Schools and colleges that teach robotics need an arm that stands on an ordinary desk. It should show how a robot works and do real small jobs: draw, pick up flat parts, turn them and set them down. We want a four-axis educational desktop arm with a pen holder and a suction tool. We will assemble it in small series and sell it through dealers, who must be able to change a motor, a board or a cover with hand tools.

Pupils should see the mechanism move. They program the arm over USB, or teach it by moving it by hand with the motors off. The tool stays level wherever the arm goes. A latching stop button must halt all four axes without dropping a part held by suction, and a power cut must not let the arm fall. The vacuum pump is a separate 12 V box.

The arm works indoors, in lessons of an hour or two. Its pen is an ordinary fineliner, 9.5 mm in diameter and 130 mm long. It may be screwed to the bench for heavy loads, but not for drawing. It is a middle-priced product: cost matters, but not more than sound joints.

| Target or limit | Value |
|---|---|
| Yearly volume | 100 |
| Payload at the tool | 0.5 kg |
| Load without fixing to the desk | 0.15 kg |
| Pen's working band on the desk, from the vertical axis | 180 to 300 mm |
| Swing | ±120° |
| Speed of the three main axes | 320°/s |
| Turn of a picked part | 150° in all |
| Repeatability | ±0.5 mm |
| Base with its controls | at most 280 × 180 mm |
| Mass | at most 4.5 kg |
| Supply | 12 V DC, 60 W |
| Loaded arm sinking without power | at most 0.2 m/s |

---

**1. Three load cases**

- Lifting: 0.5 kg is 4.9 N at full reach.
- Jamming: the tool meets the desk while a drive gives its peak torque.
- Tipping: the arm stands free with a light tool.

**2. Keep the motors off the arm**

A geared motor on the elbow is the simple layout. It weighs 0.58 kg and would load the shoulder with 0.58 × 9.81 × 0.143 = 0.81 N·m, more than the payload's 0.70 N·m. So both arm motors sit on the turret, one each side, on the shoulder axis. The far one turns the upper arm. The near one turns a 36 mm crank, and a rod inside the arm moves the forearm's tail. Pupils see the rods through windows in the plates. Left open, these would let fingers in among the rods, so 1 mm panes of clear polycarbonate close them from outside. The forearm's panes pass inside the upper arm's plates with 2 mm to spare, and the upper arm's panes clear the cheeks by 3.5 mm.

**3. Links long enough without straightening**

Both links are 143 mm. The elbow opens to 153°, so shoulder and wrist come 2 × 143 × sin 76.5° = 278 mm apart. With the pen on the desk the wrist is 38 mm below the shoulder, and the pen stands 59.5 mm ahead of it: 335 mm of reach. Links of 125 mm would just miss 300 mm.

A straight elbow would reach further, but the rod would lose its lever. The tail stands at 170° to the forearm, so the angle between crank and rod stays between 33° and 143°. In line with the forearm, the tail would come within 27° of dead centre.

**4. Level the tool with rods**

A wrist motor would add mass at the worst place, and control. Instead, one rod runs from a turret anchor to a triangle on the elbow, and a second from there to the wrist. The anchor's lever stands at 150°, which leaves 35° to dead centre at both ends of the upper arm's travel. All three rods share one design, 143 mm between centres.

**5. Torque on each axis**

The moving masses are estimates: upper arm 0.44 kg, forearm 0.18 kg, wrist with pen 0.12 kg. A level tool loads each arm drive through its own 143 mm link only.

| Axis | Needs | Drive gives, rated |
|---|---|---|
| Turret | inertia of about 0.09 kg·m² | 1.75 N·m: 320°/s in about 0.29 s, if the torque held at speed |
| Shoulder | 0.143 × 9.81 × 1.0 kg = 1.4 N·m | 3.5 N·m |
| Forearm | 0.143 × 9.81 × 0.7 kg = 1.0 N·m | 3.5 N·m |
| Tool | inertia of the part only | 0.06 N·m |

The main drives are 42 mm steppers with 10:1 planetary gearboxes. Without gears, 0.52 N·m wouldn't hold the arm. At 50:1 the motor would have to turn at 2,667 rpm for 320°/s; at 10:1 it turns at 533.

The forearm drive's 4.5 N·m peak sets the structure: 4.5 / (0.036 × sin 33°) = 230 N in the rod. Its bearings take 350 N static, and each elbow bearing 440 N. The shoulder's peak passes through a 3 mm dowel at 11 mm radius: 409 N on 3 × 1.4 mm of plate, or 97 MPa.

**6. A turret that doesn't hang on a motor shaft**

The gearbox shaft could carry the turret, but any play in its bearings would grow at the pen. A four-point bearing, 50 × 66 × 8 mm, takes the tipping moment, and the keyed 8 mm shaft carries torque only. The turret motor is 34 mm long and ends 0.5 mm above the bottom plate; the arm's 47 mm motor would raise the shoulder by 13 mm. As it fills the space under the turret, the main board lies behind it, and the base becomes 220 × 154 mm.

Pins stop the turret at ±135°. The leads lie in a slack loop round the pedestal's posts. A 6 mm cable arches over the elbow to the forearm box.

**7. Two tools, one socket**

A 20 × 12 mm tang enters the wrist 19 mm deep, and a wing screw clamps it. The 9.5 mm pen sits in a 9.6 mm bore and floats 6 mm on a light spring, so desk height needn't be exact. In the suction tool a servo turns the cup through ±90°. Two bearings carry the cup, so its load stays off the servo.

**8. Stopping and teaching**

A 5 A main fuse matches the 60 W limit. The stop button cuts the drives, but the pump's supply branches off ahead of it. Brakes would cost mass and money; two relays short the arm motors' windings instead. Under full load that proves too little (section 11). For hand teaching, tilt sensors read both links. They can't sense a turn about the vertical, so a magnetic ring counts the turret, 0.02° a count. The servo reports no angle, so the cup's turn can't be taught by hand until a servo with a position output is fitted and wired.

**9. Making a hundred a year**

No piece earns a mould or press tool.

- Covers, spacers, wrist block, pen collar, encoder bracket and tool bodies: printed PA12, with bearing seats reamed.
- Link plates, rods, triangle, cheeks and floor ring: laser-cut 5052 aluminium, with close holes drilled, reamed or milled.
- Rod anchor: laser-cut and bent once.
- Bottom plate: laser-cut steel, zinc plated.
- Pedestal, turntable, hub, crank, cup spindle and the pen's bracket, guide and sleeve: turned or milled 6061.
- Pivot pins, axles, elbow sleeve and washers: turned 303 stainless steel.
- Pen bushes: turned PTFE.
- Pen spring: coiled stainless wire.
- Two circuit boards: FR4, etched and assembled to order.
- Window panes: milled from clear polycarbonate sheet.
- Bought: drives, servo, bearings, sensors, switches, fan, pen, cup and fasteners.

**10. Assembly and service**

1. Heat-set the inserts, press pins, dowels and bearings into their pieces, and glue the panes to their plates.
2. Build the turret unit on the pedestal: drive, floor ring, bearing, circlip, turntable.
3. Build the forearm from its near plate, with crank, rods, triangle and wrist; then add the upper arm.
4. Close the base and lower the turret unit in.
5. Fit the far drive, slide the arm onto its shaft, then fit the near drive.
6. Lay the leads, then fit the turret shells and the hatch.

Four screws free the turret shells, which slide off over the motors. Six free the hatch above the board, which comes out with the bottom plate. The turret motor's screws lie under the turntable, which is pressed onto its bearing; how dealers draw it off with hand tools has to be worked out.

**11. Check against the brief**

| Target | Verdict |
|---|---|
| 100 a year | met: no dedicated moulds or press tools |
| 0.5 kg payload | met for torque at rest, 1.4 of 3.5 N·m, and the cup is rated 17 N for 4.9 N; its grip at speed is to be tested; the base must be screwed down |
| 0.15 kg standing free | met at rest: 0.4 N·m about the feet; base and turret hold at least 2.7 kg × 9.81 × 0.066 = 1.7, less 0.55 for the arm itself; at speed the shoulder's 3.5 could tip it, so an acceleration limit has to be worked out and tested |
| Band 180 to 300 mm | met: about 157 to 335 mm |
| Swing ±120° | met: ±135° |
| 320°/s | motor torque at 533 rpm on 12 V to be worked out; to be tested under load |
| Part turn 150° | met: 180° |
| ±0.5 mm | to be tested |
| Base 280 × 180 mm | met: 247 × 154 mm with the stop button |
| 4.5 kg | to be weighed |
| 12 V, 60 W | 12 V met; the draw with all axes moving is to be measured |
| Sinking 0.2 m/s | estimated 0.1 m/s from rest, to be tested; missed when a loaded arm is cut off on its way down |
| Middle price | not costed |
| Lessons of an hour or two | not shown: heat of motors and drivers to be measured |

Weak spots, which I accept only where no change is named; the model still lacks the arm motors' brakes and the stop that slows the axes before it cuts the power:

- At full reach 0.5 kg pulls with 1.4 N·m about the feet, more than the free base holds. Four M4 nuts take bench screws.
- The shorted windings brake with at most 1.5 N·m, hardly more than the loaded shoulder's 1.4. So after a stop or a power cut the loaded arm sinks slowly instead of holding still, and the turret, which has no such brake, coasts: the halt that the brief asks for is missed. A spare 0.1 N·m can't halt a loaded arm on its way down, so before release both arm motors need brakes that close without power, slip below the 4.5 N·m at the joint that sets the structure, and open for teaching while a button is held; they add mass, cost, current and overhang, and their type and place have to be worked out. The stop must first slow all three main axes by their drives, so that no jerk shakes a part off the cup, and cut the power after a fixed delay. The circuit for that, which must work even if the controller hangs, has to be worked out; how far the axes still turn, and whether the cup keeps its part, has to be tested.
- The steppers have no encoders of their own, so a stalled arm loses its position until its sensors are read again. Gear play shows most at the turret, where no weight takes it up. At 335 mm, ±0.5 mm allows 0.17° in all: the gearbox must be specified for less, or preloaded.
- The side motors overhang the base and sweep a radius of 130 mm. They can strike a hand; a guard has to be worked out.
- The panes close only the windows. Fingers can still be pinched where the links fold together at the elbow, and where the rods leave the upper arm at the shoulder. The manual must warn of both places, and the force there has to be measured before release. As 4.5 N·m gives 150 N at 30 mm from the axis, both also need guards, which the model lacks.

design.py (build123d, millimetres) builds the pieces and their assembly, and ends with product, the parts list, where each made piece names the folder of its shop programs. Its other words: bodies: what moves as one, the first standing still; joins: how the copies of a body hold; joints: a tree, each at 0 in the pose drawn; stops: copies that meet at the end of a range; loops: pins that close a linkage; couples: gears, screws, belts and cables; springs: their two ends; cables: drawn only; order: each copy with the way it comes from, and how far; show: about six seconds of the product at work; beside: lies by the product; yearly: how many are made in a year; spec: the ratings, loads, sizes and flows of such a product; drives: what moves each axis; tools: tool points with their payload; unit: two parts of one bought reducer or screw. Part 1 of 4:

FILE: design.py
"""Four-axis educational desktop arm: turret, parallelogram arm, level wrist, pen holder and servo suction tool."""

import math

from build123d import *


# ---- Axes and pose
SHOULDER_Z = 138
LINK = 143  # upper arm, forearm and all three rods
TURN, LEAN, DROOP = 8, 21, 22  # turret off the base's axis, upper arm back from upright, forearm below level
TURN_RANGE, LEAN_RANGE, DROOP_RANGE = (-135, 135), (-85, 25), (-10, 90)
CRANK, TAIL_ANGLE = 36, 170  # crank and forearm tail; the tail's angle from the forearm
LEVER, LEVER_ANGLE = 36, 150  # rod anchor and the triangle's rear pin
WRIST_PIN = (35, 30)  # ahead of and above the wrist pivot
PEN_AHEAD, PEN_FLOAT = 59.5, 6
RATIO = 10

# ---- Holes
M2, M25, M3, M4, M5 = 2, 2.5, 3, 4, 5
M3_CLEAR, M4_CLEAR, PIVOT_HOLE = 3.4, 4.5, 3.1
SINK_D, SINK_HEAD = 6.8, 6.72  # countersink and head of ISO 10642 M3
PILOT_22, CLEAR_22, HEAD_22, PILOT_29 = 1.7, 2.4, 4.7, 2.3  # for tapping screws 2.2 and 2.9
INSERT_M3, NUT_M4 = (4, 4), (7, 3.2)  # outside diameter and length; across flats and height
PRINT_PLAY = 0.25  # on each side, where something goes into a printed piece
FIT, PRESS, BEARING_PRESS = 0.02, 0.02, 0.01  # shafts under their bores; seats under their pins; seats under their bearings
LEAD = 0.3  # lead-in chamfers
SLOT_TRAVEL = 1  # a dowel beside another close fit lies in a slot, so much longer than wide, that points at that fit

# ---- Base
BASE_L, BASE_W, BASE_R, BASE_TOP, RIM_Z, WALL = 220, 154, 9, 55, 1, 3
BASE_FRONT = -BASE_W / 2
BASE_REAR = BASE_FRONT + BASE_L
BASE_MID = BASE_FRONT + BASE_L / 2
WELL_R = 62  # opening under the turret
HATCH_FRONT, HATCH_T, HATCH_RIM, HATCH_R, LEDGE = 35, 2.5, 2, 78, 3.5  # the hatch lifts straight out past the turret's skirt
HATCH_SCREWS = [(x, s * y) for x, y in ((44, 70), (120, 70), (136, 35)) for s in (-1, 1)]
FOOT_D, FOOT_H, BOTTOM_T = 14, 3, 2
BENCH_NUT = (5.4, 0.9, 7.9, 2)  # shank and body of the M4 clinch nut over each ring foot, for a bench screw
BOTTOM_TOP = FOOT_H + BOTTOM_T
FEET = [(x, y) for x in (BASE_FRONT + 11, BASE_REAR - 11) for y in (-66, 66)]
PILLARS = [(x, s * y) for x, y in ((-44, 70), (44, 70), (136, 50)) for s in (-1, 1)]
BOSS_R, BOSS_WEB = 4.5, 6
USB_X, USB_WINDOW, JACK_X, JACK_WINDOW, PORT_Z, PORT_WALL = 85.5, (13.5, 12.5), 113, (13, 12), 15, 1.6  # USB type B; 5.5 mm barrel
STOP_Y, STOP_CUT, ROCKER_Y, PANEL_Z, ROCKER_CUT, ROCKER_PANEL = 12, 16.3, -19, 34, (19.2, 13), 2  # rear wall
# y, width and height of the tools' sockets in the rear wall: JST VH for the heater, XH with 2, 4, 3 and 5 ways for the others
REAR_SOCKETS = {"thermistor": (-36, 7.4, 7), "heater": (-22, 8, 11), "extruder": (-6, 12.4, 7), "servo": (16, 9.9, 7), "pump box": (34, 14.9, 7)}
SOCKET_PLAY, SOCKET_X, TONGUE_Y = 0.5, BASE_REAR - PORT_WALL - 0.3, 43
FAN_X, FAN_Z, FAN_S, FAN_T, FAN_P = 92, 29, 40, 10, 32  # far wall
BOARD_T, BOARD_STANDOFF, CLINCH_HOLE = 1.6, 5, 4.2
BOARD_TOP = FOOT_H + BOARD_STANDOFF + BOARD_T
MAIN_BOARD = (62, -73, 129, 58)  # its corners in the base
MAIN_BOARD_HOLES = [(67, -68), (88, -23), (67, 53), (125, -62.5), (125, -3.5), (125, 53)]  # a driver reaches each through the hatch
AIR_SLOTS = [(96, y) for y in range(-58, 43, 10) if abs(y - MAIN_BOARD_HOLES[1][1]) > 8]
DRIVER_ROWS, MOTOR_SOCKET_X = {"J2": 41, "J3": 24.5, "J1": 8, "extruder": -8.5}, 86.5
SOCKETS = {**{axis: (MOTOR_SOCKET_X, DRIVER_ROWS[axis]) for axis in ("J1", "J2", "J3")}, "encoder": (MOTOR_SOCKET_X, -9), "arm": (105, 53), "tilt": (84, 53), "home": (99, -21), "fan": (118, 45.5),
           "switch": (122, -45), "stop": (122, -35)}  # on the main board, all under the hatch
BASE_CLIP = (54, 67)  # screw of the harness clip, under the hatch

# ---- Geared steppers: NEMA 17, gearbox face with 25 pilot, 4 x M4 on 35, 8 shaft with a 3 x 14 key
MOTOR_S, MOTOR_P, MOTOR_CAP, ARM_MOTOR_L, BASE_MOTOR_L = 42.3, 31, 8.5, 47, 34
GEAR_D, GEAR_L, GEAR_CAP, GEAR_RING, GEAR_NECK, GEAR_FLANGE = 42, 53, 9, 24, 5, 5
GEAR_PILOT, GEAR_PILOT_H, GEAR_PCD, GEAR_TAP = 25, 2, 35, 6
SHAFT_D, SHAFT_L, KEY_W, KEY_L, KEY_TOP, KEYWAY_TOP = 8, 21.5, 3, 14, 5.2, 5.4
PLUG_W, PLUG_L, PLUG_H = 15, 12, 7

# ---- Turret bearing
POST_L, POST_R = 50, 38
PEDESTAL_Z = BOTTOM_TOP + POST_L
PEDESTAL_D, PEDESTAL_FLANGE, PEDESTAL_NECK, PEDESTAL_BORE, PEDESTAL_ROOF = 89, 5, 55, 43, 4
J1_FACE_Z, J1_MOTOR_TURN, DRIVER_HOLE = 92.5, 45, 8
SLEW_Z, SLEW = 79, (50, 66, 8)
SLEW_JOURNAL, SLEW_SEAT = SLEW[0] + PRESS, SLEW[1] - 0.03  # both rings sit tight, so that the turret can't rock on them
CIRCLIP_GROOVE, CIRCLIP_SLOT, CIRCLIP_T, CIRCLIP_W = 47, 2.15, 2, 5  # DIN 471 groove; the ring has no lugs, and clears the outer ring
STOP_R, STOP_PIN, STOP_PIN_DEEP, STOP_PIN_HOLE, STOP_ANGLE = 37, (5, 18), 8, 5.1, 143
HOME_ANGLE, HALL_L, MAGNET, MAGNET_HOLE = 160, 25, (4, 2), 4.1
TABLE_D, TABLE_NECK_D, TABLE_RIM_H, TABLE_RELIEF, TABLE_CEILING, TABLE_LEDGE, TABLE_TOP = 82, 72, 13, 62, 99.5, 103.5, 115  # the top stands above the shaft's end
FLOOR_D, FLOOR_T, FLOOR_SCREW_R, FLOOR_SCREW_ANGLE, FLOOR_KEY = 141, 3, 37, 12, (10, 3)
FLOOR_Z = SLEW_Z - FLOOR_T
ENCODER_RING, READER, READER_GAP, READER_ANGLE = (82, 90, 2), (6, 12, 5), 0.5, 315  # magnetic ring under the floor ring, and its read head
READER_R, READER_Z = 43.5, FLOOR_Z - ENCODER_RING[2] - READER_GAP - READER[2]
READER_FOOT, READER_SCREWS = (29, 16, 3), [(33.5, -4.5), (33.5, 4.5)]  # the bracket's inner end, width and thickness
HARNESS_R = 54
FLOOR_CLIP_R, FLOOR_CLIP_ANGLE = 61, 30

# ---- Turret
CHEEK_Y, CHEEK_T, CHEEK_W, CHEEK_TOP, CHEEK_R = 24, 4, 70, 160, 10
CHEEK_LOW, CHEEK_SCREW_Z, CHEEK_SCREW_X, CHEEK_DOWEL_X, CHEEK_DOWEL = 104, 109, 20, 10, (3, 10)  # a cheek hangs on its dowels, clear of the turntable's ledge
ANCHOR_T, ANCHOR_X, ANCHOR_KNEE, ANCHOR_FOOT, ANCHOR_SCREWS = 3, (-29, 28), 6, 16, [(-14, -10), (-24, -10)]  # its screws stand ahead of the arm
SKIRT_Z, SKIRT_R, SKIRT_TOP, SKIRT_TOP_R = 57, 76.5, 84, 74
CONE_Z, CONE_R, CONE_TOP, CONE_TOP_R = 88, 68, 172.5, 44.5
SKIRT_BLEND, CONE_BLEND, CROWN_BLEND, SILL_BLEND = 4, 7, 3, 4
FLAT_TOP_Y, FLAT_Y, FLAT_Z, FLAT_REAR, SILL_SLOPE = 39, 46.5, 97.5, 22.5, 0.4
SLOT_Y, SLOT_Z, SLOT_REAR_Z, SLOT_R = 26, 132.5, 122, 17
WINDOW, LEAD_NOTCH = 43.6, (17, 107)
SEAM_SCREWS = [(-71, 71, 5), (-56, 120, 3), (71, 71, 5), (58, 112, 3)]  # x, z, and the head's seat in y
SEAM_NOTCH = 5
HARNESS_Z = 95

# ---- Across the arm: y from its middle plane
PLATE_T, UPPER_Y, FORE_Y, WRIST_Y, SHIM = 2, 17.5, 12.5, 12, 0.5
ROD_T, ROD_W, ROD_EYE = 4, 8, 7.5
TRIANGLE_Y, TRIANGLE_T = -1, 5
DRIVE_ROD_Y = SHIM - FORE_Y
WRIST_ROD_Y = TRIANGLE_Y - SHIM - ROD_T
LEVEL_ROD_Y = TRIANGLE_Y + TRIANGLE_T + SHIM
ROD_BEARING, PIVOT_BEARING, ELBOW_BEARING, SHOULDER_BEARING = (4, 11, 4), (6, 13, 5), (6, 13, 5), (15, 21, 4)
ROD_SEAT, PIVOT_SEAT, ELBOW_SEAT, SHOULDER_SEAT = [size[1] - BEARING_PRESS for size in (ROD_BEARING, PIVOT_BEARING, ELBOW_BEARING, SHOULDER_BEARING)]
ELBOW_FLANGE, SHOULDER_FLANGE = (15, 1.1), (23, 0.8)
ROD_PILOT, TAIL_PILOT, PIN_COLLAR, PIN_SHORT, TAIL_BORE = (5, 3), (4, 1.9), 6.5, 0.1, 2.6  # the rods' pins are pressed in up to their collars
ROD_PIN_SEAT, TAIL_PIN_SEAT, PIN_D = ROD_PILOT[0] - PRESS, TAIL_PILOT[0] - PRESS, ROD_BEARING[0] - FIT / 2
AXLE_D, COLLAR_D, AXLE_TAP = 6, 8, 8
AXLE_SHORT = 0.5  # the elbow axle ends inside its washers, so that its screws clamp the inner rings
ELBOW_OUT = FORE_Y + PLATE_T + ELBOW_FLANGE[1]
ELBOW_IN = ELBOW_OUT - ELBOW_BEARING[2]

# ---- Upper arm: x from the shoulder to the elbow, y to the rear
UPPER_FRONT, UPPER_BACK, UPPER_BOSS, UPPER_HEAD, UPPER_HEAD_R = -4, 55.5, 16, (149.5, 16.5), 31.5
UPPER_WINDOW, WINDOW_W = (30, 105, 21), 21.5
PANE_T, PANE_BORDER = 1, 4  # clear panes on the outer faces of both links' plates; the forearm's pass inside the upper plates
UPPER_SPACER, SPACER_T = (44, 112), 8
STANDOFFS, STANDOFF_D = [(32, 52), (93, 52), (127, 52)], 5
COVER_LUG, COVER_HEAD_HOLE = (9, 24), 6
COVER_X, COVER_Y, COVER_SKIRT, COVER_DECK, COVER_TOP = (20, 144), 22.5, 47, 56, 59.5
DUCT_X, DUCT_TOP = (24, 139), 74.5
LID_WALL, LID_EDGE, LID_SCREW_IN, LID_SINK, LID_POST, LID_BOSS = 2.2, 2.5, 3.6, (5.4, 2.4), 4.8, 8
DUCT_SCREW_X = (31, 132)
TILT_AT, TILT_SIZE, TILT_HOLES = (95, 11.8), (21, 16), [(-7.5, 5.3), (7.5, 5.3)]
HUB_AF, HUB_T, HUB_TURN, HUB_SCREW_R, HUB_SCREW_ANGLES, HUB_SLIT, PINCH_X, PINCH_SEAT = 28, 10, -112.5, 10, (110, 180, 250), 1.5, 8.5, 5.5
HUB_SPIGOT, HUB_DOWEL, HUB_DOWEL_R, HUB_DOWEL_ANGLE, HUB_DOWEL_DEEP = (14, 1.8), (3, 8), 11, 145, 7
CRANK_HUB_D, CRANK_HUB_Y, CRANK_END_R, JOURNAL_Y, JOURNAL_STEP = 20, -7, 5.5, -21, 17

# ---- Forearm: x from the elbow to the wrist, y up
FORE_LOW, FORE_TOP, FORE_BOSS, FORE_TAIL, FORE_TAIL_R = -5, 55.5, 10, (-13.5, 19), 24
ELBOW_BOSS, TAIL_BOSS = 11, 6
FORE_NOSE = [(137.5, 41), (106, FORE_TOP)]
FORE_WINDOW = (25.5, 109, 23)
FORE_SPACER = (33, 120.5)
SADDLE_X, BOX_Y, SADDLE_SKIRT, SADDLE_SCREWS, RIB_T = (-8, 108), 17, 48, [(25, 52), (94, 52)], 9
BOX_X, BOX_TOP, BOX_SCREW_X, BOX_R = (-6, 105), 76, (11.5, 85.5), 3
BUTTON_X, BUTTON_D, BUTTON_TOP = 91, 11, 77.5
CABLE_D, CABLE_GRIP, LEAD_D, BOX_CABLE_Y = 6, 5.5, 2.5, 64.5  # the lids squeeze the arm cable's sheath
TOOL_BOARD, TOOL_BOARD_Y, TOOL_BOARD_HOLES = (20, -9, 100, 14.3), 63, [(36, -5), (76, -5)]
TOOL_SOCKETS = [(47, 12.4), (64, 12.4)]  # x and width of the sockets in the far wall
HOSE_D, HOSE_CLIP, HOSE_CLIP_Y, SADDLE_CLIPS, COVER_CLIP = 6, (1.2, 5, 5.2), 53.5, (42, 82), 110  # wall, length and mouth of the clips on the far side

# ---- Wrist and pen holder: heights from the wrist pivot
WRIST_FRONT, WRIST_LOW, WRIST_BOSS, WRIST_TOP_R = 42, -13.5, 11, 7.5
WRIST_SLOT, WRIST_SLOT_LOW, WRIST_PAD_GAP = 7, 18.5, ROD_T + 0.3
WRIST_SEATS = {-1: PIVOT_BEARING[2], 1: PIVOT_BEARING[2] + 0.5}  # depth on each side: the near bearing locates the block, the far one stops at the axle's collar
WRIST_PIN_SINK, WRIST_PIN_TAP = (5.4, 2), 7
WRIST_PIN_HALF = WRIST_Y - WRIST_PIN_SINK[1] - 0.2
TANG_W, TANG_Z, TANG_DEEP, WING_X = 20, (-5.5, 6.5), 19, 30.5
TANG_LEAD, SOCKET_LEAD = 1, 0.8
SOCKET_LOW = TANG_Z[0] - 2 * PRINT_PLAY
WING_NUT_Z = SOCKET_LOW - NUT_M4[1] - PRINT_PLAY
RING_D, COLLAR_OD, COLLAR_BORE, TOP_RING_Z, COLLAR_Z, GUIDE_T = 33.5, 34.5, 20.6, (-4, 1), -21, 4.5
PEN_SCREW_R, PEN_SCREW_ANGLES = 13.5, (60, 180, 300)
SLEEVE_D, SLEEVE_Z, SLEEVE_FLANGE, SLEEVE_PILOT, SLEEVE_PLAY = 16, (-42.5, 6.5), (19.6, 2), 17.2, 0.08  # the bushes close by half of this play as they are pressed in
BUSH_D, BUSH_PRESS, BUSH_FLANGE, BUSH_SEAT = 18, 0.04, (21.6, 1), 22  # the collar traps the flanges of both bushes
GRUB_Z, GRUB_ANGLE = (4, -38), 225
PEN_D, PEN_TIP, PEN_TOP, PEN_CAP = 9.5, -100, 29.5, 4
SPRING_OD, SPRING_WIRE, SPRING_FREE, SPRING_COILS = 19.6, 0.8, 17, 4  # with the pen's weight, 0.5 N on the point at first touch and 0.8 N pressed 2 in
SPRING_L = TOP_RING_Z[0] - COLLAR_Z - SLEEVE_FLANGE[1]

# ---- Suction tool with the fourth axis, standing cup up behind the base
TOOL_AT, TOOL_H, TOOL_X, TOOL_Y, TOOL_R = (104, 104), 18.5, (-24, 17), 14.5, 3
HEAD_FLANGE, HEAD_HUMP, HEAD_ROOM, HEAD_SCREWS = 4.5, (8.2, 13), 23.6, [(x, s * 11) for x in (-20.5, 13) for s in (-1, 1)]
SERVO, SERVO_AXIS, SERVO_EARS, SERVO_EAR_T, SERVO_HOLES = (22.8, 12.2, 15.9, 6.8), 6.1, 32.3, 2.5, (-19.2, 8.6)  # length, width, below and above the ears
SERVO_COLLAR, SPLINE_D, SPLINE_TOP, SPLINE_SEAT, SPLINE_SCREW_Z = 10.8, 4.8, 13.8, 4.85, 12.7  # a set screw bites between the spline's 21 teeth
SPINDLE_D, SPINDLE_Z, SPLINE_DEEP, NIPPLE_Z, NIPPLE_D, CHAMBER_Z = 17, (11.1, 45.5), 3.5, 32, 4, 29.5
SPINDLE_BEARING, SPINDLE_FLANGE, SPINDLE_SEAT, SPINDLE_SPAN = SHOULDER_BEARING, SHOULDER_FLANGE, SHOULDER_SEAT, (16, 28)  # from the circlip to the spindle's shoulder
SPINDLE_CLIP = (14.3, 1.1, 1, 1.8)  # DIN 471 groove and its width; thickness and width of a ring without lugs
HEAD_Z = (SPINDLE_SPAN[0] + SPINDLE_FLANGE[1], SPINDLE_SPAN[1] - SPINDLE_FLANGE[1])
CUP_THREAD, CUP_PITCH, CUP_CORE, CUP_TAP, CUP_CORE_DEEP, CHAMBER_D = 9.73, 0.907, 8.8, 8.5, 10.5, 5.5  # G 1/8
CUP_SEAL, CUP_SEAL_SEAT = (10, 1), (12.2, 0.8)  # O-ring and its recess
NIPPLE_SEAT = NIPPLE_D - PRESS

UP, DOWN = (Align.CENTER, Align.CENTER, Align.MIN), (Align.CENTER, Align.CENTER, Align.MAX)


def polar(r, angle, start=(0, 0)):
    return start[0] + r * math.cos(math.radians(angle)), start[1] + r * math.sin(math.radians(angle))


def ring_of(r, count, first=0):
    return [polar(r, first + 360 * k / count) for k in range(count)]


def outline(points, plane=Plane.XY):
    """A closed polygon as a sketch."""
    with BuildSketch(plane) as sketch:
        with BuildLine():
            Polyline(*points, close=True)
        make_face()
    return sketch.sketch


def half_section(points):
    """The section (radius, z) of a round piece, to revolve about z."""
    return outline(points, Plane.XZ)


def tangent(a, ra, b, rb):
    """The ends of the line that touches circles a and b on the right of the way from a to b."""
    way = math.degrees(math.atan2(b[1] - a[1], b[0] - a[0]) - math.acos((ra - rb) / math.dist(a, b)))
    return polar(ra, way, a), polar(rb, way, b)


def hull(circles, plane=Plane.XY):
    """The outline wrapped round circles (centre, radius), listed anticlockwise."""
    with BuildSketch(plane) as sketch:
        add(outline([p for a, b in zip(circles, circles[1:] + circles[:1]) for p in tangent(*a, *b)]))
        for centre, r in circles:
            with Locations(centre):
                Circle(r)
    return sketch.sketch


def corner_at(shape, *points):
    """The sketch's corners nearest to these points."""
    return [shape.vertices().sort_by_distance((*p, 0))[0] for p in points]


def rims(shape, d):
    """The round edges of this diameter."""
    return shape.edges().filter_by(GeomType.CIRCLE).filter_by(lambda edge: abs(2 * edge.radius - d) < 0.005)


def dowel_slot(d, centre, angle=0):
    """A slot that fits a dowel across its width and leaves it free along the angle."""
    with BuildSketch() as sketch, Locations(centre):
        SlotCenterToCenter(SLOT_TRAVEL, d + FIT, rotation=angle)
    return sketch.sketch


def opening(face, centre):
    """The edges of the face's opening nearest to this point."""
    return face.inner_wires().sort_by_distance((*centre, 0))[0].edges()


def span(x, y, z):
    """A block between limits in x, y and z."""
    return Solid.make_box(x[1] - x[0], y[1] - y[0], z[1] - z[0], Plane((x[0], y[0], z[0])))


def bore(d, start, way, length):
    """A cylinder from start along way."""
    return Solid.make_cylinder(d / 2, length, Plane(start, z_dir=way))


def drilled(d, start, way, length):
    """A blind drilled hole with its point."""
    point = Solid.make_cone(d / 2, 0, 0.3 * d, Plane(Vector(start) + Vector(way).normalized() * length, z_dir=way))
    return bore(d, start, way, length).fuse(point)


def tapped(d, pitch, start, way, length):
    """A blind tapped hole: the thread, and the core hole three pitches deeper."""
    return drilled(d - pitch, start, way, length + 3 * pitch).fuse(bore(d, start, way, length))


# ---------------------------------------------------------------- Base
FLOOR_CLIP = polar(FLOOR_CLIP_R, FLOOR_CLIP_ANGLE)


def hatch_outline(inset, z):
    with BuildSketch(Plane.XY.offset(z)) as sketch:
        front, rear = HATCH_FRONT + inset, BASE_REAR - HATCH_RIM - inset
        with Locations(((front + rear) / 2, 0)):
            Rectangle(rear - front, BASE_W - 2 * (HATCH_RIM + inset))
        fillet(sketch.vertices().group_by(Axis.X)[-1], BASE_R - HATCH_RIM - inset)
        Circle(HATCH_R + inset, mode=Mode.SUBTRACT)
    return sketch.sketch


def wall_bosses(places, z):
    """Screw bosses, each with a web of its full width to the side or rear wall."""
    with BuildSketch(Plane.XY.offset(z)) as sketch:
        with Locations(*[Location((x, y), 0 if x > BASE_REAR - BASE_R else math.copysign(90, y)) for x, y in places]):
            Circle(BOSS_R)
            Rectangle(BOSS_WEB, 2 * BOSS_R, align=(Align.MIN, Align.CENTER))
    return sketch.sketch


def make_base_shell():
    seat = BASE_TOP - HATCH_T
    with BuildPart() as shell:
        with BuildSketch(Plane.XY.offset(RIM_Z)), Locations((BASE_MID, 0)):
            RectangleRounded(BASE_L, BASE_W, BASE_R)
        extrude(amount=BASE_TOP - RIM_Z)
        fillet(shell.edges().group_by(Axis.Z)[-1], 1)
        with BuildSketch(Plane.XY.offset(RIM_Z)), Locations((BASE_MID, 0)):
            RectangleRounded(BASE_L - 2 * WALL, BASE_W - 2 * WALL, BASE_R - WALL)
        extrude(amount=BASE_TOP - WALL - RIM_Z, mode=Mode.SUBTRACT)
        # hatch: a ledge, the opening, six bosses and the rebate
        extrude(hatch_outline(-1.5, seat - HATCH_T), amount=HATCH_T)
        extrude(hatch_outline(LEDGE, seat - HATCH_T), amount=2 * HATCH_T, mode=Mode.SUBTRACT)
        extrude(wall_bosses(HATCH_SCREWS, seat), amount=-8)
        with Locations(*[(x, y, seat) for x, y in HATCH_SCREWS]):
            Cylinder(INSERT_M3[0] / 2, 6.5, align=DOWN, mode=Mode.SUBTRACT)
        extrude(hatch_outline(-0.25, seat), amount=HATCH_T, mode=Mode.SUBTRACT)
        with Locations((0, 0, BASE_TOP)):
            Cylinder(WELL_R, 2 * WALL, align=DOWN, mode=Mode.SUBTRACT)
        extrude(wall_bosses(PILLARS, BOTTOM_TOP), amount=10)
        with Locations(*[(x, y, BOTTOM_TOP) for x, y in PILLARS]):
            Cylinder(INSERT_M3[0] / 2, 6.5, align=UP, mode=Mode.SUBTRACT)
        # near wall: a channel that the sockets slide up, and their windows
        add(span((USB_X - 9, JACK_X + 9), (PORT_WALL - BASE_W / 2, WALL - BASE_W / 2), (RIM_Z, PORT_Z + 9)), mode=Mode.SUBTRACT)
        for x, (wide, high) in ((USB_X, USB_WINDOW), (JACK_X, JACK_WINDOW)):
            with Locations((x, -BASE_W / 2, PORT_Z)):
                Box(wide, 2 * WALL, high, mode=Mode.SUBTRACT)
        # rear wall: a channel for the tools' sockets, their windows, stop button and rocker switch
        add(span((BASE_REAR - WALL, BASE_REAR - PORT_WALL), (-TONGUE_Y, TONGUE_Y), (RIM_Z, PORT_Z + 6.5)), mode=Mode.SUBTRACT)
        with BuildSketch(Plane.YZ.offset(BASE_REAR)):
            with Locations((STOP_Y, PANEL_Z)):
                Circle(STOP_CUT / 2)
            with Locations((ROCKER_Y, PANEL_Z)):
                Rectangle(*ROCKER_CUT)
            for y, wide, high in REAR_SOCKETS.values():
                with Locations((y, BOARD_TOP + high / 2)):
                    Rectangle(wide + 2 * SOCKET_PLAY, high + 2 * SOCKET_PLAY)
        extrude(amount=-WALL, mode=Mode.SUBTRACT)
        with Locations((BASE_REAR - WALL, ROCKER_Y, PANEL_Z)):
            Box(2 * (WALL - ROCKER_PANEL), ROCKER_CUT[0] + 5, ROCKER_CUT[1] + 3, mode=Mode.SUBTRACT)
        # far wall: fan grille
        with BuildSketch(Plane.XZ.offset(-BASE_W / 2)), Locations((FAN_X, FAN_Z)):
            for k in range(-3, 4):
                with Locations((4.6 * k, 0)):
                    SlotOverall(2 * math.sqrt(18**2 - (4.6 * k) ** 2), 3, rotation=90)
        extrude(amount=WALL, mode=Mode.SUBTRACT)
        with Locations(Plane((FAN_X, BASE_W / 2, FAN_Z), (1, 0, 0), (0, 1, 0))), GridLocations(FAN_P, FAN_P, 2, 2):
            CounterSinkHole(M3_CLEAR / 2, SINK_D / 2, WALL, 90)
    return shell.part


def make_hatch():
    with BuildPart() as hatch:
        extrude(hatch_outline(0, 0), amount=HATCH_T)
        with Locations(*[(x, y, HATCH_T) for x, y in HATCH_SCREWS]):
            CounterSinkHole(M3_CLEAR / 2, SINK_D / 2, counter_sink_angle=90)
    return hatch.part


def make_bottom_plate():
    with BuildPart() as plate:
        with BuildSketch():
            with Locations((BASE_MID, 0)):
                RectangleRounded(BASE_L - 2 * WALL - 0.6, BASE_W - 2 * WALL - 0.6, BASE_R - WALL)
            with Locations(*PILLARS):
                Circle(M3_CLEAR / 2, mode=Mode.SUBTRACT)
            with Locations(*ring_of(POST_R, 4)):
                Circle(M4_CLEAR / 2, mode=Mode.SUBTRACT)
            with Locations(*MAIN_BOARD_HOLES, BASE_CLIP):
                Circle(CLINCH_HOLE / 2, mode=Mode.SUBTRACT)  # self-clinching standoffs
            with Locations(*FEET):
                Circle(BENCH_NUT[0] / 2, mode=Mode.SUBTRACT)
            with Locations(*AIR_SLOTS):
                SlotOverall(42, 4, mode=Mode.SUBTRACT)  # air outlets under the board
        extrude(amount=BOTTOM_T)
    return plate.part


def make_main_board():
    x0, y0, x1, y1 = MAIN_BOARD
    with BuildPart() as board:
        with BuildSketch() as sketch:
            with Locations(((x0 + x1) / 2, (y0 + y1) / 2)):
                Rectangle(x1 - x0, y1 - y0)
            with Locations((x1, 0)):  # the tongue carries the rear sockets between the pillars
                Rectangle(BASE_REAR - WALL - SOCKET_PLAY - x1, 2 * TONGUE_Y, align=(Align.MIN, Align.CENTER))
            fillet(corner_at(sketch, (x1, -TONGUE_Y), (x1, TONGUE_Y)), 1)
            with Locations(*MAIN_BOARD_HOLES):
                Circle(3.2 / 2, mode=Mode.SUBTRACT)
        extrude(amount=BOARD_T)
    return board.part


# ---------------------------------------------------------------- Turret
def pedestal_section():
    """Radius and height, from the flange's rim up the outside to the pilot and down the inside."""
    face, seat = J1_FACE_Z - PEDESTAL_Z, SLEW_Z - PEDESTAL_Z
    top, groove, r, land = face + PEDESTAL_ROOF, seat + SLEW[2] + CIRCLIP_T - CIRCLIP_SLOT, SLEW_JOURNAL / 2, (SLEW[0] - FIT / 2) / 2
    outside = [(PEDESTAL_D / 2, 0), (PEDESTAL_D / 2, PEDESTAL_FLANGE), (PEDESTAL_NECK / 2, PEDESTAL_FLANGE), (PEDESTAL_NECK / 2, seat), (r, seat), (r, groove),
               (CIRCLIP_GROOVE / 2, groove), (CIRCLIP_GROOVE / 2, groove + CIRCLIP_SLOT), (land, groove + CIRCLIP_SLOT), (land, top - 0.8), (land - 0.8, top)]
    inside = [(GEAR_PILOT / 2, top), (GEAR_PILOT / 2, face + LEAD), (GEAR_PILOT / 2 + LEAD, face), (PEDESTAL_BORE / 2, face), (PEDESTAL_BORE / 2, 0.5), (PEDESTAL_BORE / 2 + 0.5, 0)]
    return outside, inside


DRIVER_HOLES = ring_of(FLOOR_SCREW_R, 4, FLOOR_SCREW_ANGLE + TURN)
STOP_PINS = [polar(STOP_R, s * STOP_ANGLE) for s in (-1, 1)]
HALL_AT = polar(FLOOR_SCREW_R, HOME_ANGLE)
READER_HOLES = [polar(t, READER_ANGLE + 90, polar(r, READER_ANGLE)) for r, t in READER_SCREWS]


def make_pedestal():
    outside, inside = pedestal_section()
    with BuildPart() as pedestal:
        revolve(half_section(outside + inside), axis=Axis.Z)
        for d, places in ((M4_CLEAR, ring_of(POST_R, 4)), (DRIVER_HOLE, DRIVER_HOLES), (STOP_PIN[0] - PRESS, STOP_PINS), (M5, [HALL_AT]), (M3, READER_HOLES)):
            with Locations(*places):
                Cylinder(d / 2, PEDESTAL_FLANGE, align=UP, mode=Mode.SUBTRACT)
        with Locations(*[(x, y, J1_FACE_Z - PEDESTAL_Z) for x, y in ring_of(GEAR_PCD / 2, 4, J1_MOTOR_TURN)]):
            Cylinder(M4_CLEAR / 2, PEDESTAL_ROOF, align=UP, mode=Mode.SUBTRACT)
    return pedestal.part


def make_encoder_bracket():  # x runs outward from the turret's axis; the stop pin passes over the foot
    inner, wide, thick = READER_FOOT
    with BuildPart() as bracket:
        add(span((inner, READER_R + READER[0] / 2), (-wide / 2, wide / 2), (0, thick)))
        fillet(bracket.edges().filter_by(Axis.Z), 1.5)
        with Locations((READER_R, 0)):
            Box(*READER[:2], READER_Z - PEDESTAL_Z - PEDESTAL_FLANGE, align=UP)
        with Locations(*READER_SCREWS):
            Cylinder(M3_CLEAR / 2, thick, align=UP, mode=Mode.SUBTRACT)
    return bracket.part


def turntable_section():
    """Radius and height above the bearing's underside: the outside upward, the inside downward."""
    top, ceiling = TABLE_TOP - SLEW_Z, TABLE_CEILING - SLEW_Z
    outside = [(TABLE_D / 2, 0), (TABLE_D / 2, TABLE_RIM_H), (TABLE_NECK_D / 2, TABLE_RIM_H), (TABLE_NECK_D / 2, top)]
    inside = [(SHAFT_D / 2, top), (SHAFT_D / 2, ceiling + LEAD), (SHAFT_D / 2 + LEAD, ceiling), (TABLE_RELIEF / 2, ceiling), (TABLE_RELIEF / 2, SLEW[2]), (SLEW_SEAT / 2, SLEW[2]), (SLEW_SEAT / 2, 0.5), (SLEW_SEAT / 2 + 0.5, 0)]
    return outside, inside


FLOOR_SCREWS = ring_of(FLOOR_SCREW_R, 4, FLOOR_SCREW_ANGLE)
TABLE_TAP, TABLE_DOWEL_DEEP, TABLE_GRUB_BORE = 8, 7, 10


def make_turntable():
    outside, inside = turntable_section()
    top, row = TABLE_TOP - SLEW_Z, CHEEK_SCREW_Z - SLEW_Z
    with BuildPart() as table:
        revolve(half_section(outside + inside), axis=Axis.Z)
        for s in (-1, 1):  # the cheeks' seats
            with Locations((0, s * (CHEEK_Y + 10), top)):
                Box(TABLE_D, 20, TABLE_TOP - TABLE_LEDGE, align=DOWN, mode=Mode.SUBTRACT)
            for t in (-1, 1):
                add(tapped(M4, 0.7, (t * CHEEK_SCREW_X, s * CHEEK_Y, row), (0, -s, 0), TABLE_TAP), mode=Mode.SUBTRACT)
                add(drilled(CHEEK_DOWEL[0] - PRESS, (t * CHEEK_DOWEL_X, s * CHEEK_Y, row), (0, -s, 0), TABLE_DOWEL_DEEP), mode=Mode.SUBTRACT)
        add(span((-KEY_W / 2, KEY_W / 2), (-KEYWAY_TOP, 0), (0, top)), mode=Mode.SUBTRACT)
        add(bore(M4, (0, -CHEEK_Y, row), (0, 1, 0), CHEEK_Y), mode=Mode.SUBTRACT)  # set screw on the key
        add(drilled(M4_CLEAR, (0, -CHEEK_Y, row), (0, 1, 0), TABLE_GRUB_BORE), mode=Mode.SUBTRACT)
        for x, y in FLOOR_SCREWS:
            add(tapped(M4, 0.7, (x, y, 0), (0, 0, 1), TABLE_TAP), mode=Mode.SUBTRACT)
        add(drilled(STOP_PIN[0] - PRESS, (STOP_R, 0, 0), (0, 0, 1), STOP_PIN_DEEP + 0.5), mode=Mode.SUBTRACT)  # the stop pin also clocks the floor ring
        for x, y in ANCHOR_SCREWS:
            add(tapped(M4, 0.7, (x, y, top), (0, 0, -1), TABLE_TAP), mode=Mode.SUBTRACT)
    return table.part


def make_floor_ring():  # retains the bearing's outer ring and carries the shell
    with BuildPart() as ring:
        with BuildSketch():
            Circle(FLOOR_D / 2)
            Circle(TABLE_RELIEF / 2, mode=Mode.SUBTRACT)
            for first, arc in ((-28, 40), (52, 66), (147, 66), (242, 60)):  # the far window passes the harness
                SlotArc(CenterArc((0, 0), HARNESS_R, first, arc), 17, mode=Mode.SUBTRACT)
            with Locations((0, -FLOOR_D / 2), (0, FLOOR_D / 2)):
                Rectangle(FLOOR_KEY[0], 2 * FLOOR_KEY[1], mode=Mode.SUBTRACT)
            for d, places in ((M4_CLEAR, FLOOR_SCREWS), (STOP_PIN_HOLE, [(STOP_R, 0)]), (MAGNET_HOLE, [HALL_AT]), (M3, [FLOOR_CLIP])):
                with Locations(*places):
                    Circle(d / 2, mode=Mode.SUBTRACT)
        extrude(amount=FLOOR_T)
    return ring.part


CHEEK_HOLE_AT, CHEEK_SLOT_AT = [(s * CHEEK_DOWEL_X, CHEEK_SCREW_Z - SHOULDER_Z) for s in (-1, 1)]


def make_cheek():  # origin on the shoulder axis; one dowel places it, and the other, in the slot, levels it
    low = CHEEK_LOW - SHOULDER_Z
    with BuildPart() as cheek:
        with BuildSketch() as sketch:
            with Locations((0, low)):
                Rectangle(CHEEK_W, CHEEK_TOP - CHEEK_LOW, align=(Align.CENTER, Align.MIN))
            fillet(sketch.vertices().group_by(Axis.Y)[-1], CHEEK_R)
            fillet(sketch.vertices().group_by(Axis.Y)[0], 6)
            Circle(GEAR_PILOT / 2, mode=Mode.SUBTRACT)
            with Locations(*ring_of(GEAR_PCD / 2, 4)):
                Circle(M4_CLEAR / 2, mode=Mode.SUBTRACT)
            with Locations(*[(s * CHEEK_SCREW_X, CHEEK_SCREW_Z - SHOULDER_Z) for s in (-1, 1)]):
                Circle(M4_CLEAR / 2, mode=Mode.SUBTRACT)
            with Locations(CHEEK_HOLE_AT):
                Circle((CHEEK_DOWEL[0] + FIT) / 2, mode=Mode.SUBTRACT)
            add(dowel_slot(CHEEK_DOWEL[0], CHEEK_SLOT_AT), mode=Mode.SUBTRACT)
        extrude(amount=CHEEK_T)
        inner = cheek.faces().sort_by(Axis.Z)[-1]
        chamfer(rims(cheek, GEAR_PILOT) + opening(inner, CHEEK_HOLE_AT) + opening(inner, CHEEK_SLOT_AT), LEAD)
    return cheek.part


ANCHOR_PIN = (-polar(LEVER, LEVER_ANGLE)[0], SHOULDER_Z - TABLE_TOP + polar(LEVER, LEVER_ANGLE)[1])  # x, and height over the turntable
ANCHOR_Y, ANCHOR_EYE = TRIANGLE_Y + TRIANGLE_T, 6  # its face toward the rod


def anchor_upright(plane):
    """The upright's outline: x, and height over the turntable."""
    (x0, x1), low, high = ANCHOR_X, 2 * ANCHOR_T, 5 * ANCHOR_T
    with BuildSketch(plane) as sketch:
        add(outline([(x0, high), (x0, low), (x1, low), *tangent((x1, high), 0, ANCHOR_PIN, ANCHOR_EYE), *tangent(ANCHOR_PIN, ANCHOR_EYE, (ANCHOR_KNEE, high), 0)]))
        with Locations(ANCHOR_PIN):
            Circle(ANCHOR_EYE)
    return sketch.sketch


def make_rod_anchor():
    bend_y = ANCHOR_Y - 2 * ANCHOR_T
    with BuildPart() as anchor:
        add(span(ANCHOR_X, (-ANCHOR_FOOT, bend_y), (0, ANCHOR_T)))
        with BuildSketch(Plane.YZ.offset(ANCHOR_X[0])), Locations((bend_y, 2 * ANCHOR_T)):
            Circle(2 * ANCHOR_T)
            Circle(ANCHOR_T, mode=Mode.SUBTRACT)
            Rectangle(2 * ANCHOR_T, 2 * ANCHOR_T, align=(Align.MIN, Align.MAX), mode=Mode.INTERSECT)
        extrude(amount=ANCHOR_X[1] - ANCHOR_X[0])
        extrude(anchor_upright(Plane.XZ.offset(-ANCHOR_Y)), amount=ANCHOR_T, dir=(0, -1, 0))
        add(bore(ROD_PIN_SEAT, (ANCHOR_PIN[0], ANCHOR_Y, ANCHOR_PIN[1]), (0, -1, 0), ANCHOR_T), mode=Mode.SUBTRACT)
        chamfer(rims(anchor, ROD_PIN_SEAT).sort_by(Axis.Y)[-1], LEAD)
        with Locations(*ANCHOR_SCREWS):
            Cylinder(M4_CLEAR / 2, ANCHOR_T, align=UP, mode=Mode.SUBTRACT)
    return anchor.part


def motor_pocket(s, wall):
    """The flat and the sloping sill under a side motor, moved in by wall."""
    far, low = SKIRT_R + 5, FLAT_Z - 0.7 * wall
    points = [(FLAT_TOP_Y - wall, CONE_TOP), (FLAT_Y - wall, low), (far, low - SILL_SLOPE * (far - FLAT_Y + wall)), (far, CONE_TOP + 1), (FLAT_TOP_Y - wall, CONE_TOP + 1)]
    with BuildPart() as pocket:
        extrude(outline([(s * y, z) for y, z in points], Plane.YZ.offset(FLAT_REAR + wall)), amount=2 * far, dir=(-1, 0, 0))
        if not wall:
            sill = pocket.faces().sort_by(Axis.Z)[0].edges()
            fillet([sill.sort_by(Axis.X)[-1], sill.sort_by(Axis.Z)[-1]], SILL_BLEND)
    return pocket.part


def turret_shell(s):
    """The half of the turret's shell on side s of the middle plane."""
    groove, lip = FLOOR_D / 2 + 0.15, FLOOR_D / 2 - 2.5
    pockets = [motor_pocket(s, 0), motor_pocket(s, WALL)]
    with BuildPart() as room:
        revolve(half_section([(0, SKIRT_Z), (SKIRT_R - WALL, SKIRT_Z), (SKIRT_R - WALL - 1.2, FLOOR_Z - 6), (lip, FLOOR_Z - 2), (lip, FLOOR_Z - 0.15), (groove, FLOOR_Z - 0.15), (groove, SLEW_Z + 0.15),
                              (lip, SLEW_Z + 0.15), (lip, SKIRT_TOP - 1), (CONE_R - WALL, CONE_Z - 1), (CONE_TOP_R - WALL, CONE_TOP), (0, CONE_TOP)]), axis=Axis.Z)
        add(pockets[1], mode=Mode.SUBTRACT)
        with Locations((0, s * FLOOR_D / 2, SLEW_Z - FLOOR_T / 2)):  # key for the floor ring's notch
            Box(FLOOR_KEY[0] - 0.3, 2 * FLOOR_KEY[1] - 0.5, 2 * FLOOR_T, mode=Mode.SUBTRACT)
        for x, z, _ in SEAM_SCREWS:  # bosses across the seam
            with Locations((x + math.copysign(5, x), 0, z)):
                Box(20, 2 * SKIRT_R, 9, mode=Mode.SUBTRACT)
    with BuildPart() as shell:
        with BuildSketch(Plane.XZ) as section:
            add(outline([(0, SKIRT_Z), (SKIRT_R, SKIRT_Z), (SKIRT_TOP_R, SKIRT_TOP), (CONE_R, CONE_Z), (CONE_TOP_R, CONE_TOP), (0, CONE_TOP)]))
            for corner, r in (((SKIRT_TOP_R, SKIRT_TOP), SKIRT_BLEND), ((CONE_R, CONE_Z), CONE_BLEND), ((CONE_TOP_R, CONE_TOP), CROWN_BLEND)):
                fillet(corner_at(section, corner), r)
        revolve(axis=Axis.Z)
        add(pockets[0], mode=Mode.SUBTRACT)
        add(room.part, mode=Mode.SUBTRACT)
        with BuildSketch(Plane.YZ):  # the arm's slot flares into the cheeks' round tops
            with Locations((0, SLOT_Z)):
                Rectangle(2 * SLOT_Y, SKIRT_R, align=(Align.CENTER, Align.MIN))
            with Locations((0, CONE_TOP - SLOT_R + 0.5)):
                Rectangle(2 * (SLOT_Y + SLOT_R), SKIRT_R, align=(Align.CENTER, Align.MIN))
                with Locations((-SLOT_Y - SLOT_R, 0), (SLOT_Y + SLOT_R, 0)):
                    Circle(SLOT_R, mode=Mode.SUBTRACT)
        extrude(amount=SKIRT_R, both=True, mode=Mode.SUBTRACT)
        add(span((0, SKIRT_R), (-SLOT_Y, SLOT_Y), (SLOT_REAR_Z, SLOT_Z)), mode=Mode.SUBTRACT)  # deeper at the rear
        with BuildSketch(Plane.XZ) as window:  # passes over the motor and its plug
            with Locations((0, SHOULDER_Z)):
                Rectangle(WINDOW, WINDOW)
            chamfer(window.vertices(), 3.5)
            with Locations((0, LEAD_NOTCH[1])):
                Rectangle(LEAD_NOTCH[0], WINDOW / 2, align=(Align.CENTER, Align.MIN))
        extrude(amount=SKIRT_R, both=True, mode=Mode.SUBTRACT)
        with BuildSketch(Plane.YZ), Locations((-3, HARNESS_Z)):  # way out for the arm's cables
            SlotOverall(18, 11)
        extrude(amount=SKIRT_R, mode=Mode.SUBTRACT)
        split(bisect_by=Plane.XZ, keep=Keep.TOP if s < 0 else Keep.BOTTOM)
        for x, z, seat in SEAM_SCREWS:
            if s > 0:
                with Locations((x + math.copysign(10 - SEAM_NOTCH / 2, x), seat + 20, z)):
                    Box(20, 40, SEAM_NOTCH, mode=Mode.SUBTRACT)
                add(bore(CLEAR_22, (x, 0, z), (0, 1, 0), seat), mode=Mode.SUBTRACT)
            else:
                add(bore(PILOT_22, (x, 0, z), (0, -1, 0), 10.5 - seat), mode=Mode.SUBTRACT)
    return shell.part


def make_near_shell():
    return turret_shell(-1)


def make_far_shell():
    return turret_shell(1)


# ---------------------------------------------------------------- Shoulder
HUB_SCREWS = [polar(HUB_SCREW_R, a) for a in HUB_SCREW_ANGLES]
HUB_DOWEL_AT, HUB_TOP = polar(HUB_DOWEL_R, HUB_DOWEL_ANGLE), HUB_T + HUB_SPIGOT[1]


def hub_outline():
    with BuildSketch() as sketch:
        RegularPolygon(HUB_AF / 2, 8, major_radius=False, rotation=22.5)
        with Locations((PINCH_X - 5.5, PINCH_SEAT)):  # seat of the pinch screw
            Rectangle(HUB_AF, HUB_AF, align=(Align.MIN, Align.MIN), mode=Mode.SUBTRACT)
        fillet(corner_at(sketch, (PINCH_X - 5.5, PINCH_SEAT)), 2.6)
    return sketch.sketch


def make_clamp_hub():  # the spigot centres the arm's plate, and the dowel carries the torque
    with BuildPart() as hub:
        extrude(hub_outline(), amount=HUB_T)
        with Locations((0, 0, HUB_T)):
            Cylinder((HUB_SPIGOT[0] - FIT) / 2, HUB_SPIGOT[1], align=UP)
            chamfer(hub.edges().group_by(Axis.Z)[-1], LEAD)
            with Locations(*HUB_SCREWS):
                Hole(M3 / 2)
        with Locations((0, 0, HUB_TOP)):
            CounterSinkHole(SHAFT_D / 2, SHAFT_D / 2 + LEAD, counter_sink_angle=90)
        add(drilled(HUB_DOWEL[0] - PRESS, (*HUB_DOWEL_AT, HUB_T), (0, 0, -1), HUB_DOWEL_DEEP), mode=Mode.SUBTRACT)
        add(span((-KEYWAY_TOP, 0), (-KEY_W / 2, KEY_W / 2), (0, HUB_TOP)), mode=Mode.SUBTRACT)
        add(span((0, HUB_AF), (-HUB_SLIT / 2, HUB_SLIT / 2), (0, HUB_TOP)), mode=Mode.SUBTRACT)
        add(bore(M3_CLEAR, (PINCH_X, 0, HUB_T / 2), (0, 1, 0), HUB_AF), mode=Mode.SUBTRACT)
        add(bore(M3, (PINCH_X, 0, HUB_T / 2), (0, -1, 0), HUB_AF), mode=Mode.SUBTRACT)
    return hub.part


CRANK_FACE = SHOULDER_FLANGE[1] - UPPER_Y  # the step that meets the bearing
CRANK_GRUB_Y = -11.5


def crank_outline(z=0):
    return hull([((0, 0), CRANK_HUB_D / 2), ((CRANK, 0), CRANK_END_R)], Plane.XY.offset(z))


def make_crank():  # z is the arm's y
    r, low = (SHOULDER_BEARING[0] - FIT / 2) / 2, CRANK_FACE + SHIM
    with BuildPart() as crank:
        revolve(half_section([(SHAFT_D / 2 + LEAD, JOURNAL_Y), (r - LEAD, JOURNAL_Y), (r, JOURNAL_Y + LEAD), (r, CRANK_FACE), (JOURNAL_STEP / 2, CRANK_FACE), (JOURNAL_STEP / 2, low),
                              (CRANK_HUB_D / 2, low), (CRANK_HUB_D / 2, CRANK_HUB_Y), (SHAFT_D / 2, CRANK_HUB_Y), (SHAFT_D / 2, JOURNAL_Y + LEAD)]), axis=Axis.Z)
        extrude(crank_outline(low), amount=-FORE_Y - low)
        add(bore(SHAFT_D, (0, 0, JOURNAL_Y), (0, 0, 1), -JOURNAL_Y), mode=Mode.SUBTRACT)
        with Locations((CRANK, 0, -FORE_Y)):
            CounterSinkHole(ROD_PIN_SEAT / 2, ROD_PIN_SEAT / 2 + LEAD, counter_sink_angle=90)
        add(span((-KEYWAY_TOP, 0), (-KEY_W / 2, KEY_W / 2), (JOURNAL_Y, 0)), mode=Mode.SUBTRACT)
        add(bore(M4, (0, 0, CRANK_GRUB_Y), (-1, 0, 0), CRANK_HUB_D), mode=Mode.SUBTRACT)
    return crank.part


# ---------------------------------------------------------------- Links
def window_slot(x0, x1, y, border=0):
    with BuildSketch() as sketch:
        with Locations(((x0 + x1) / 2, y)):
            SlotCenterToCenter(x1 - x0, WINDOW_W + 2 * border)
    return sketch.sketch


def window_pane(window):
    with BuildPart() as pane:
        extrude(window_slot(*window, PANE_BORDER), amount=PANE_T)
    return pane.part


def make_upper_pane():
    return window_pane(UPPER_WINDOW)


def make_forearm_pane():
    return window_pane(FORE_WINDOW)


PLATE_HUB_SCREWS = [polar(HUB_SCREW_R, a + HUB_TURN) for a in HUB_SCREW_ANGLES]
PLATE_SLOT_ANGLE = HUB_DOWEL_ANGLE + HUB_TURN
PLATE_HUB_DOWEL = polar(HUB_DOWEL_R, PLATE_SLOT_ANGLE)


def upper_plate(shoulder_holes):
    heel, toe = (COVER_X[0] + 2, UPPER_BACK), (COVER_X[1] - 2, UPPER_BACK)
    neck = (UPPER_HEAD[0] - math.sqrt(UPPER_HEAD_R**2 - (UPPER_HEAD[1] - UPPER_FRONT) ** 2), UPPER_FRONT)
    with BuildPart() as plate:
        with BuildSketch() as sketch:
            add(outline([(0, UPPER_FRONT), (toe[0], UPPER_FRONT), (toe[0] + 5, COVER_SKIRT - 4), toe, *tangent(heel, 0, (0, 0), UPPER_BOSS)]))
            Circle(UPPER_BOSS)
            with Locations(UPPER_HEAD):
                Circle(UPPER_HEAD_R)
            fillet(corner_at(sketch, neck, (UPPER_BOSS, UPPER_FRONT), heel), 6)
            fillet(corner_at(sketch, toe), 2)
            add(window_slot(*UPPER_WINDOW), mode=Mode.SUBTRACT)
            for d, places in (*shoulder_holes, (PIVOT_HOLE, [(LINK, 0)]), (PIVOT_HOLE, [(x, 0) for x in UPPER_SPACER] + STANDOFFS)):
                with Locations(*places):
                    Circle(d / 2, mode=Mode.SUBTRACT)
        extrude(amount=PLATE_T)
    return plate.part


def make_near_upper_plate():
    with BuildPart() as plate:
        add(upper_plate([(SHOULDER_SEAT, [(0, 0)])]))
        chamfer(rims(plate, SHOULDER_SEAT).sort_by(Axis.Z)[-1], LEAD)
    return plate.part


def make_far_upper_plate():  # the hub's dowel bears on the flanks of a radial slot
    with BuildPart() as plate:
        add(upper_plate([(HUB_SPIGOT[0], [(0, 0)]), (M3_CLEAR, PLATE_HUB_SCREWS)]))
        extrude(dowel_slot(HUB_DOWEL[0], PLATE_HUB_DOWEL, PLATE_SLOT_ANGLE), amount=PLATE_T, mode=Mode.SUBTRACT)
        inner = plate.faces().sort_by(Axis.Z)[0]
        chamfer(rims(inner, HUB_SPIGOT[0]) + opening(inner, PLATE_HUB_DOWEL), LEAD)
    return plate.part


TAIL_PIN = polar(CRANK, TAIL_ANGLE)


def make_forearm_plate():
    nose, chin = FORE_NOSE[0], (LINK - math.sqrt(FORE_BOSS**2 - FORE_LOW**2), FORE_LOW)
    nape = (FORE_TAIL[0] + 1, FORE_TAIL[1] + FORE_TAIL_R - 1)
    with BuildPart() as plate:
        with BuildSketch() as sketch:
            add(outline([(FORE_TAIL[0], FORE_LOW), (LINK, FORE_LOW), *tangent((LINK, 0), FORE_BOSS, nose, 0), FORE_NOSE[1], (SADDLE_X[0] + 0.5, FORE_TOP), nape]))
            with Locations((LINK, 0)):
                Circle(FORE_BOSS)
            add(hull([(FORE_TAIL, FORE_TAIL_R), (TAIL_PIN, TAIL_BOSS)]))
            Circle(ELBOW_BOSS)
            fillet(corner_at(sketch, chin), 4)
            add(window_slot(*FORE_WINDOW), mode=Mode.SUBTRACT)
            for d, places in ((ELBOW_SEAT, [(0, 0)]), (TAIL_PIN_SEAT, [TAIL_PIN]), (PIVOT_HOLE, [(LINK, 0)] + [(x, 0) for x in FORE_SPACER]), (CLEAR_22, SADDLE_SCREWS)):
                with Locations(*places):
                    Circle(d / 2, mode=Mode.SUBTRACT)
        extrude(amount=PLATE_T)
        chamfer(rims(plate, ELBOW_SEAT), LEAD)
        chamfer(rims(plate, TAIL_PIN_SEAT).sort_by(Axis.Z)[-1], LEAD)
    return plate.part

def link_spacer(ends, half):
    with BuildPart() as spacer:
        with BuildSketch(), Locations((sum(ends) / 2, 0)):
            SlotCenterToCenter(ends[1] - ends[0], SPACER_T)
            Rectangle(ends[1] - ends[0] - 10, SPACER_T - 4, mode=Mode.SUBTRACT)  # hollow
        extrude(amount=half, both=True)
        for s in (-1, 1):
            for x in ends:
                add(bore(PILOT_29, (x, 0, s * half), (0, 0, -s), 9), mode=Mode.SUBTRACT)
    return spacer.part


def make_upper_spacer():
    return link_spacer(UPPER_SPACER, UPPER_Y)


def make_forearm_spacer():
    return link_spacer(FORE_SPACER, FORE_Y)


def make_link_rod():
    with BuildPart() as rod:
        with BuildSketch() as sketch:
            Rectangle(LINK, ROD_W, align=(Align.MIN, Align.CENTER))
            with Locations((0, 0), (LINK, 0)):
                Circle(ROD_EYE)
            fillet(corner_at(sketch, *[(x, s * ROD_W / 2) for x in (ROD_EYE, LINK - ROD_EYE) for s in (-1, 1)]), 5)
            with Locations((0, 0), (LINK, 0)):
                Circle(ROD_SEAT / 2, mode=Mode.SUBTRACT)
        extrude(amount=ROD_T)
        chamfer(rims(rod, ROD_SEAT), LEAD)
    return rod.part


LEVER_PIN = polar(LEVER, LEVER_ANGLE)


def make_triangle():
    with BuildPart() as triangle:
        with BuildSketch():
            add(hull([((0, 0), 10.5), (WRIST_PIN, 6), (LEVER_PIN, 6)]))
            Circle(PIVOT_SEAT / 2, mode=Mode.SUBTRACT)
            with Locations(WRIST_PIN, LEVER_PIN):
                Circle(ROD_PIN_SEAT / 2, mode=Mode.SUBTRACT)
            with Locations((1, 19)):
                SlotOverall(34, 10, rotation=10, mode=Mode.SUBTRACT)
        extrude(amount=TRIANGLE_T)
        chamfer(rims(triangle, PIVOT_SEAT) + rims(triangle, ROD_PIN_SEAT), LEAD)
    return triangle.part


def pin_section(pilot):
    """Radius and z of a rod's pin, from its pilot's end: the collar stands on z = 0, and the journal ends just inside the bearing."""
    r, low, top = pilot[0] / 2, -pilot[1], SHIM + ROD_T - PIN_SHORT
    return [(r - LEAD, low), (r, low + LEAD), (r, 0), (PIN_COLLAR / 2, 0), (PIN_COLLAR / 2, SHIM), (PIN_D / 2, SHIM), (PIN_D / 2, top - LEAD), (PIN_D / 2 - LEAD, top)]


def collar_pin(pilot, hole):
    points = pin_section(pilot)
    with BuildPart() as part:
        revolve(half_section([(hole / 2, points[0][1]), *points, (hole / 2, points[-1][1])]), axis=Axis.Z)
    return part.part


def make_rod_pin():  # tapped through
    return collar_pin(ROD_PILOT, M25)


def make_tail_pin():  # a screw through it clamps its collar to the thin plate
    return collar_pin(TAIL_PILOT, TAIL_BORE)


def make_wrist_pin():
    with BuildPart() as part:
        Cylinder(PIN_D / 2, 2 * WRIST_PIN_HALF)
        chamfer(rims(part, PIN_D), LEAD)
        for s in (-1, 1):
            add(tapped(M25, 0.45, (0, 0, s * WRIST_PIN_HALF), (0, 0, -s), WRIST_PIN_TAP), mode=Mode.SUBTRACT)
    return part.part


def axle_section(half, collar):
    """Radius and z of an axle with a collar, from its near end."""
    r, big = (AXLE_D - FIT / 2) / 2, COLLAR_D / 2
    return [(r - LEAD, -half), (r, LEAD - half), (r, collar[0]), (big, collar[0]), (big, collar[1]), (r, collar[1]), (r, half - LEAD), (r - LEAD, half)]


ELBOW_AXLE = (UPPER_Y - AXLE_SHORT, (-ELBOW_IN, TRIANGLE_Y))
WRIST_AXLE = (FORE_Y, (PIVOT_BEARING[2] - WRIST_Y, WRIST_Y - PIVOT_BEARING[2]))


def axle(half, collar):
    with BuildPart() as shaft:
        revolve(half_section([(0, -half), *axle_section(half, collar), (0, half)]), axis=Axis.Z)
        for s in (-1, 1):
            add(tapped(M3, 0.5, (0, 0, s * half), (0, 0, -s), AXLE_TAP), mode=Mode.SUBTRACT)
    return shaft.part


def make_elbow_axle():
    return axle(*ELBOW_AXLE)


def make_wrist_axle():
    return axle(*WRIST_AXLE)


def tube(inside, outside, length):
    with BuildPart() as part:
        with BuildSketch():
            Circle(outside / 2)
            Circle(inside / 2, mode=Mode.SUBTRACT)
        extrude(amount=length)
    return part.part


SLEEVE_BORE, ELBOW_SLEEVE_L, ELBOW_WASHER_L = AXLE_D + 0.1, ELBOW_IN - TRIANGLE_Y - TRIANGLE_T, UPPER_Y - ELBOW_OUT


def make_elbow_sleeve():
    return tube(SLEEVE_BORE, COLLAR_D, ELBOW_SLEEVE_L)


def make_elbow_washer():
    return tube(SLEEVE_BORE, COLLAR_D, ELBOW_WASHER_L)


# ---------------------------------------------------------------- Covers on the links
def on_link(y):
    """A plane along a link at height y over its axis; its own y runs across the link, against z."""
    return Plane((0, y, 0), (1, 0, 0), (0, 1, 0))


def lid_screws(xs, half):
    return [(x, s * (half - LID_SCREW_IN)) for x in xs for s in (-1, 1)]


def lid(xs, half, top, screw_xs):
    """An open box that stands on a saddle's deck, with four screw posts."""
    with BuildPart() as box:
        with BuildSketch(on_link(COVER_TOP)), Locations((sum(xs) / 2, 0)):
            RectangleRounded(xs[1] - xs[0], 2 * half, BOX_R)
        extrude(amount=top - COVER_TOP)
        fillet(box.edges().group_by(Axis.Y)[-1], LID_EDGE)
        with BuildSketch(on_link(COVER_TOP)), Locations((sum(xs) / 2, 0)):
            RectangleRounded(xs[1] - xs[0] - 2 * LID_WALL, 2 * (half - LID_WALL), 1)
        extrude(amount=top - COVER_TOP - 2, mode=Mode.SUBTRACT)
        for x, z in lid_screws(screw_xs, half):  # the heads' wells break through the rounded edge
            add(bore(LID_POST + 1.2, (x, top - LID_BOSS, z), (0, 1, 0), LID_BOSS - 2))
            add(bore(LID_POST + 0.4, (x, top - LID_BOSS, z), (0, -1, 0), top - COVER_TOP), mode=Mode.SUBTRACT)
            add(bore(CLEAR_22, (x, top, z), (0, -1, 0), LID_BOSS), mode=Mode.SUBTRACT)
            add(bore(LID_SINK[0], (x, top, z), (0, -1, 0), LID_SINK[1]), mode=Mode.SUBTRACT)
    return box.part


def post(x, z, top, pilot):
    """A screw post on a saddle's deck."""
    return bore(LID_POST, (x, COVER_TOP, z), (0, 1, 0), top - COVER_TOP), bore(PILOT_22, (x, top, z), (0, -1, 0), pilot)


def hose_clip(x, z):
    """An open ring on a cover's far wall at z; a tool's hose snaps into it."""
    wall, long, mouth = HOSE_CLIP
    with BuildPart() as clip:
        with BuildSketch(Plane.YZ.offset(x)), Locations((HOSE_CLIP_Y, z + HOSE_D / 2 + 0.2)):
            Circle(HOSE_D / 2 + wall)
            Circle(HOSE_D / 2, mode=Mode.SUBTRACT)
            Rectangle(mouth, HOSE_D, align=(Align.CENTER, Align.MIN), mode=Mode.SUBTRACT)
        extrude(amount=long / 2, both=True)
    return clip.part


TILT_Y = COVER_TOP + 2.5
TILT_SCREWS = [(TILT_AT[0] + x, TILT_AT[1] + z) for x, z in TILT_HOLES]
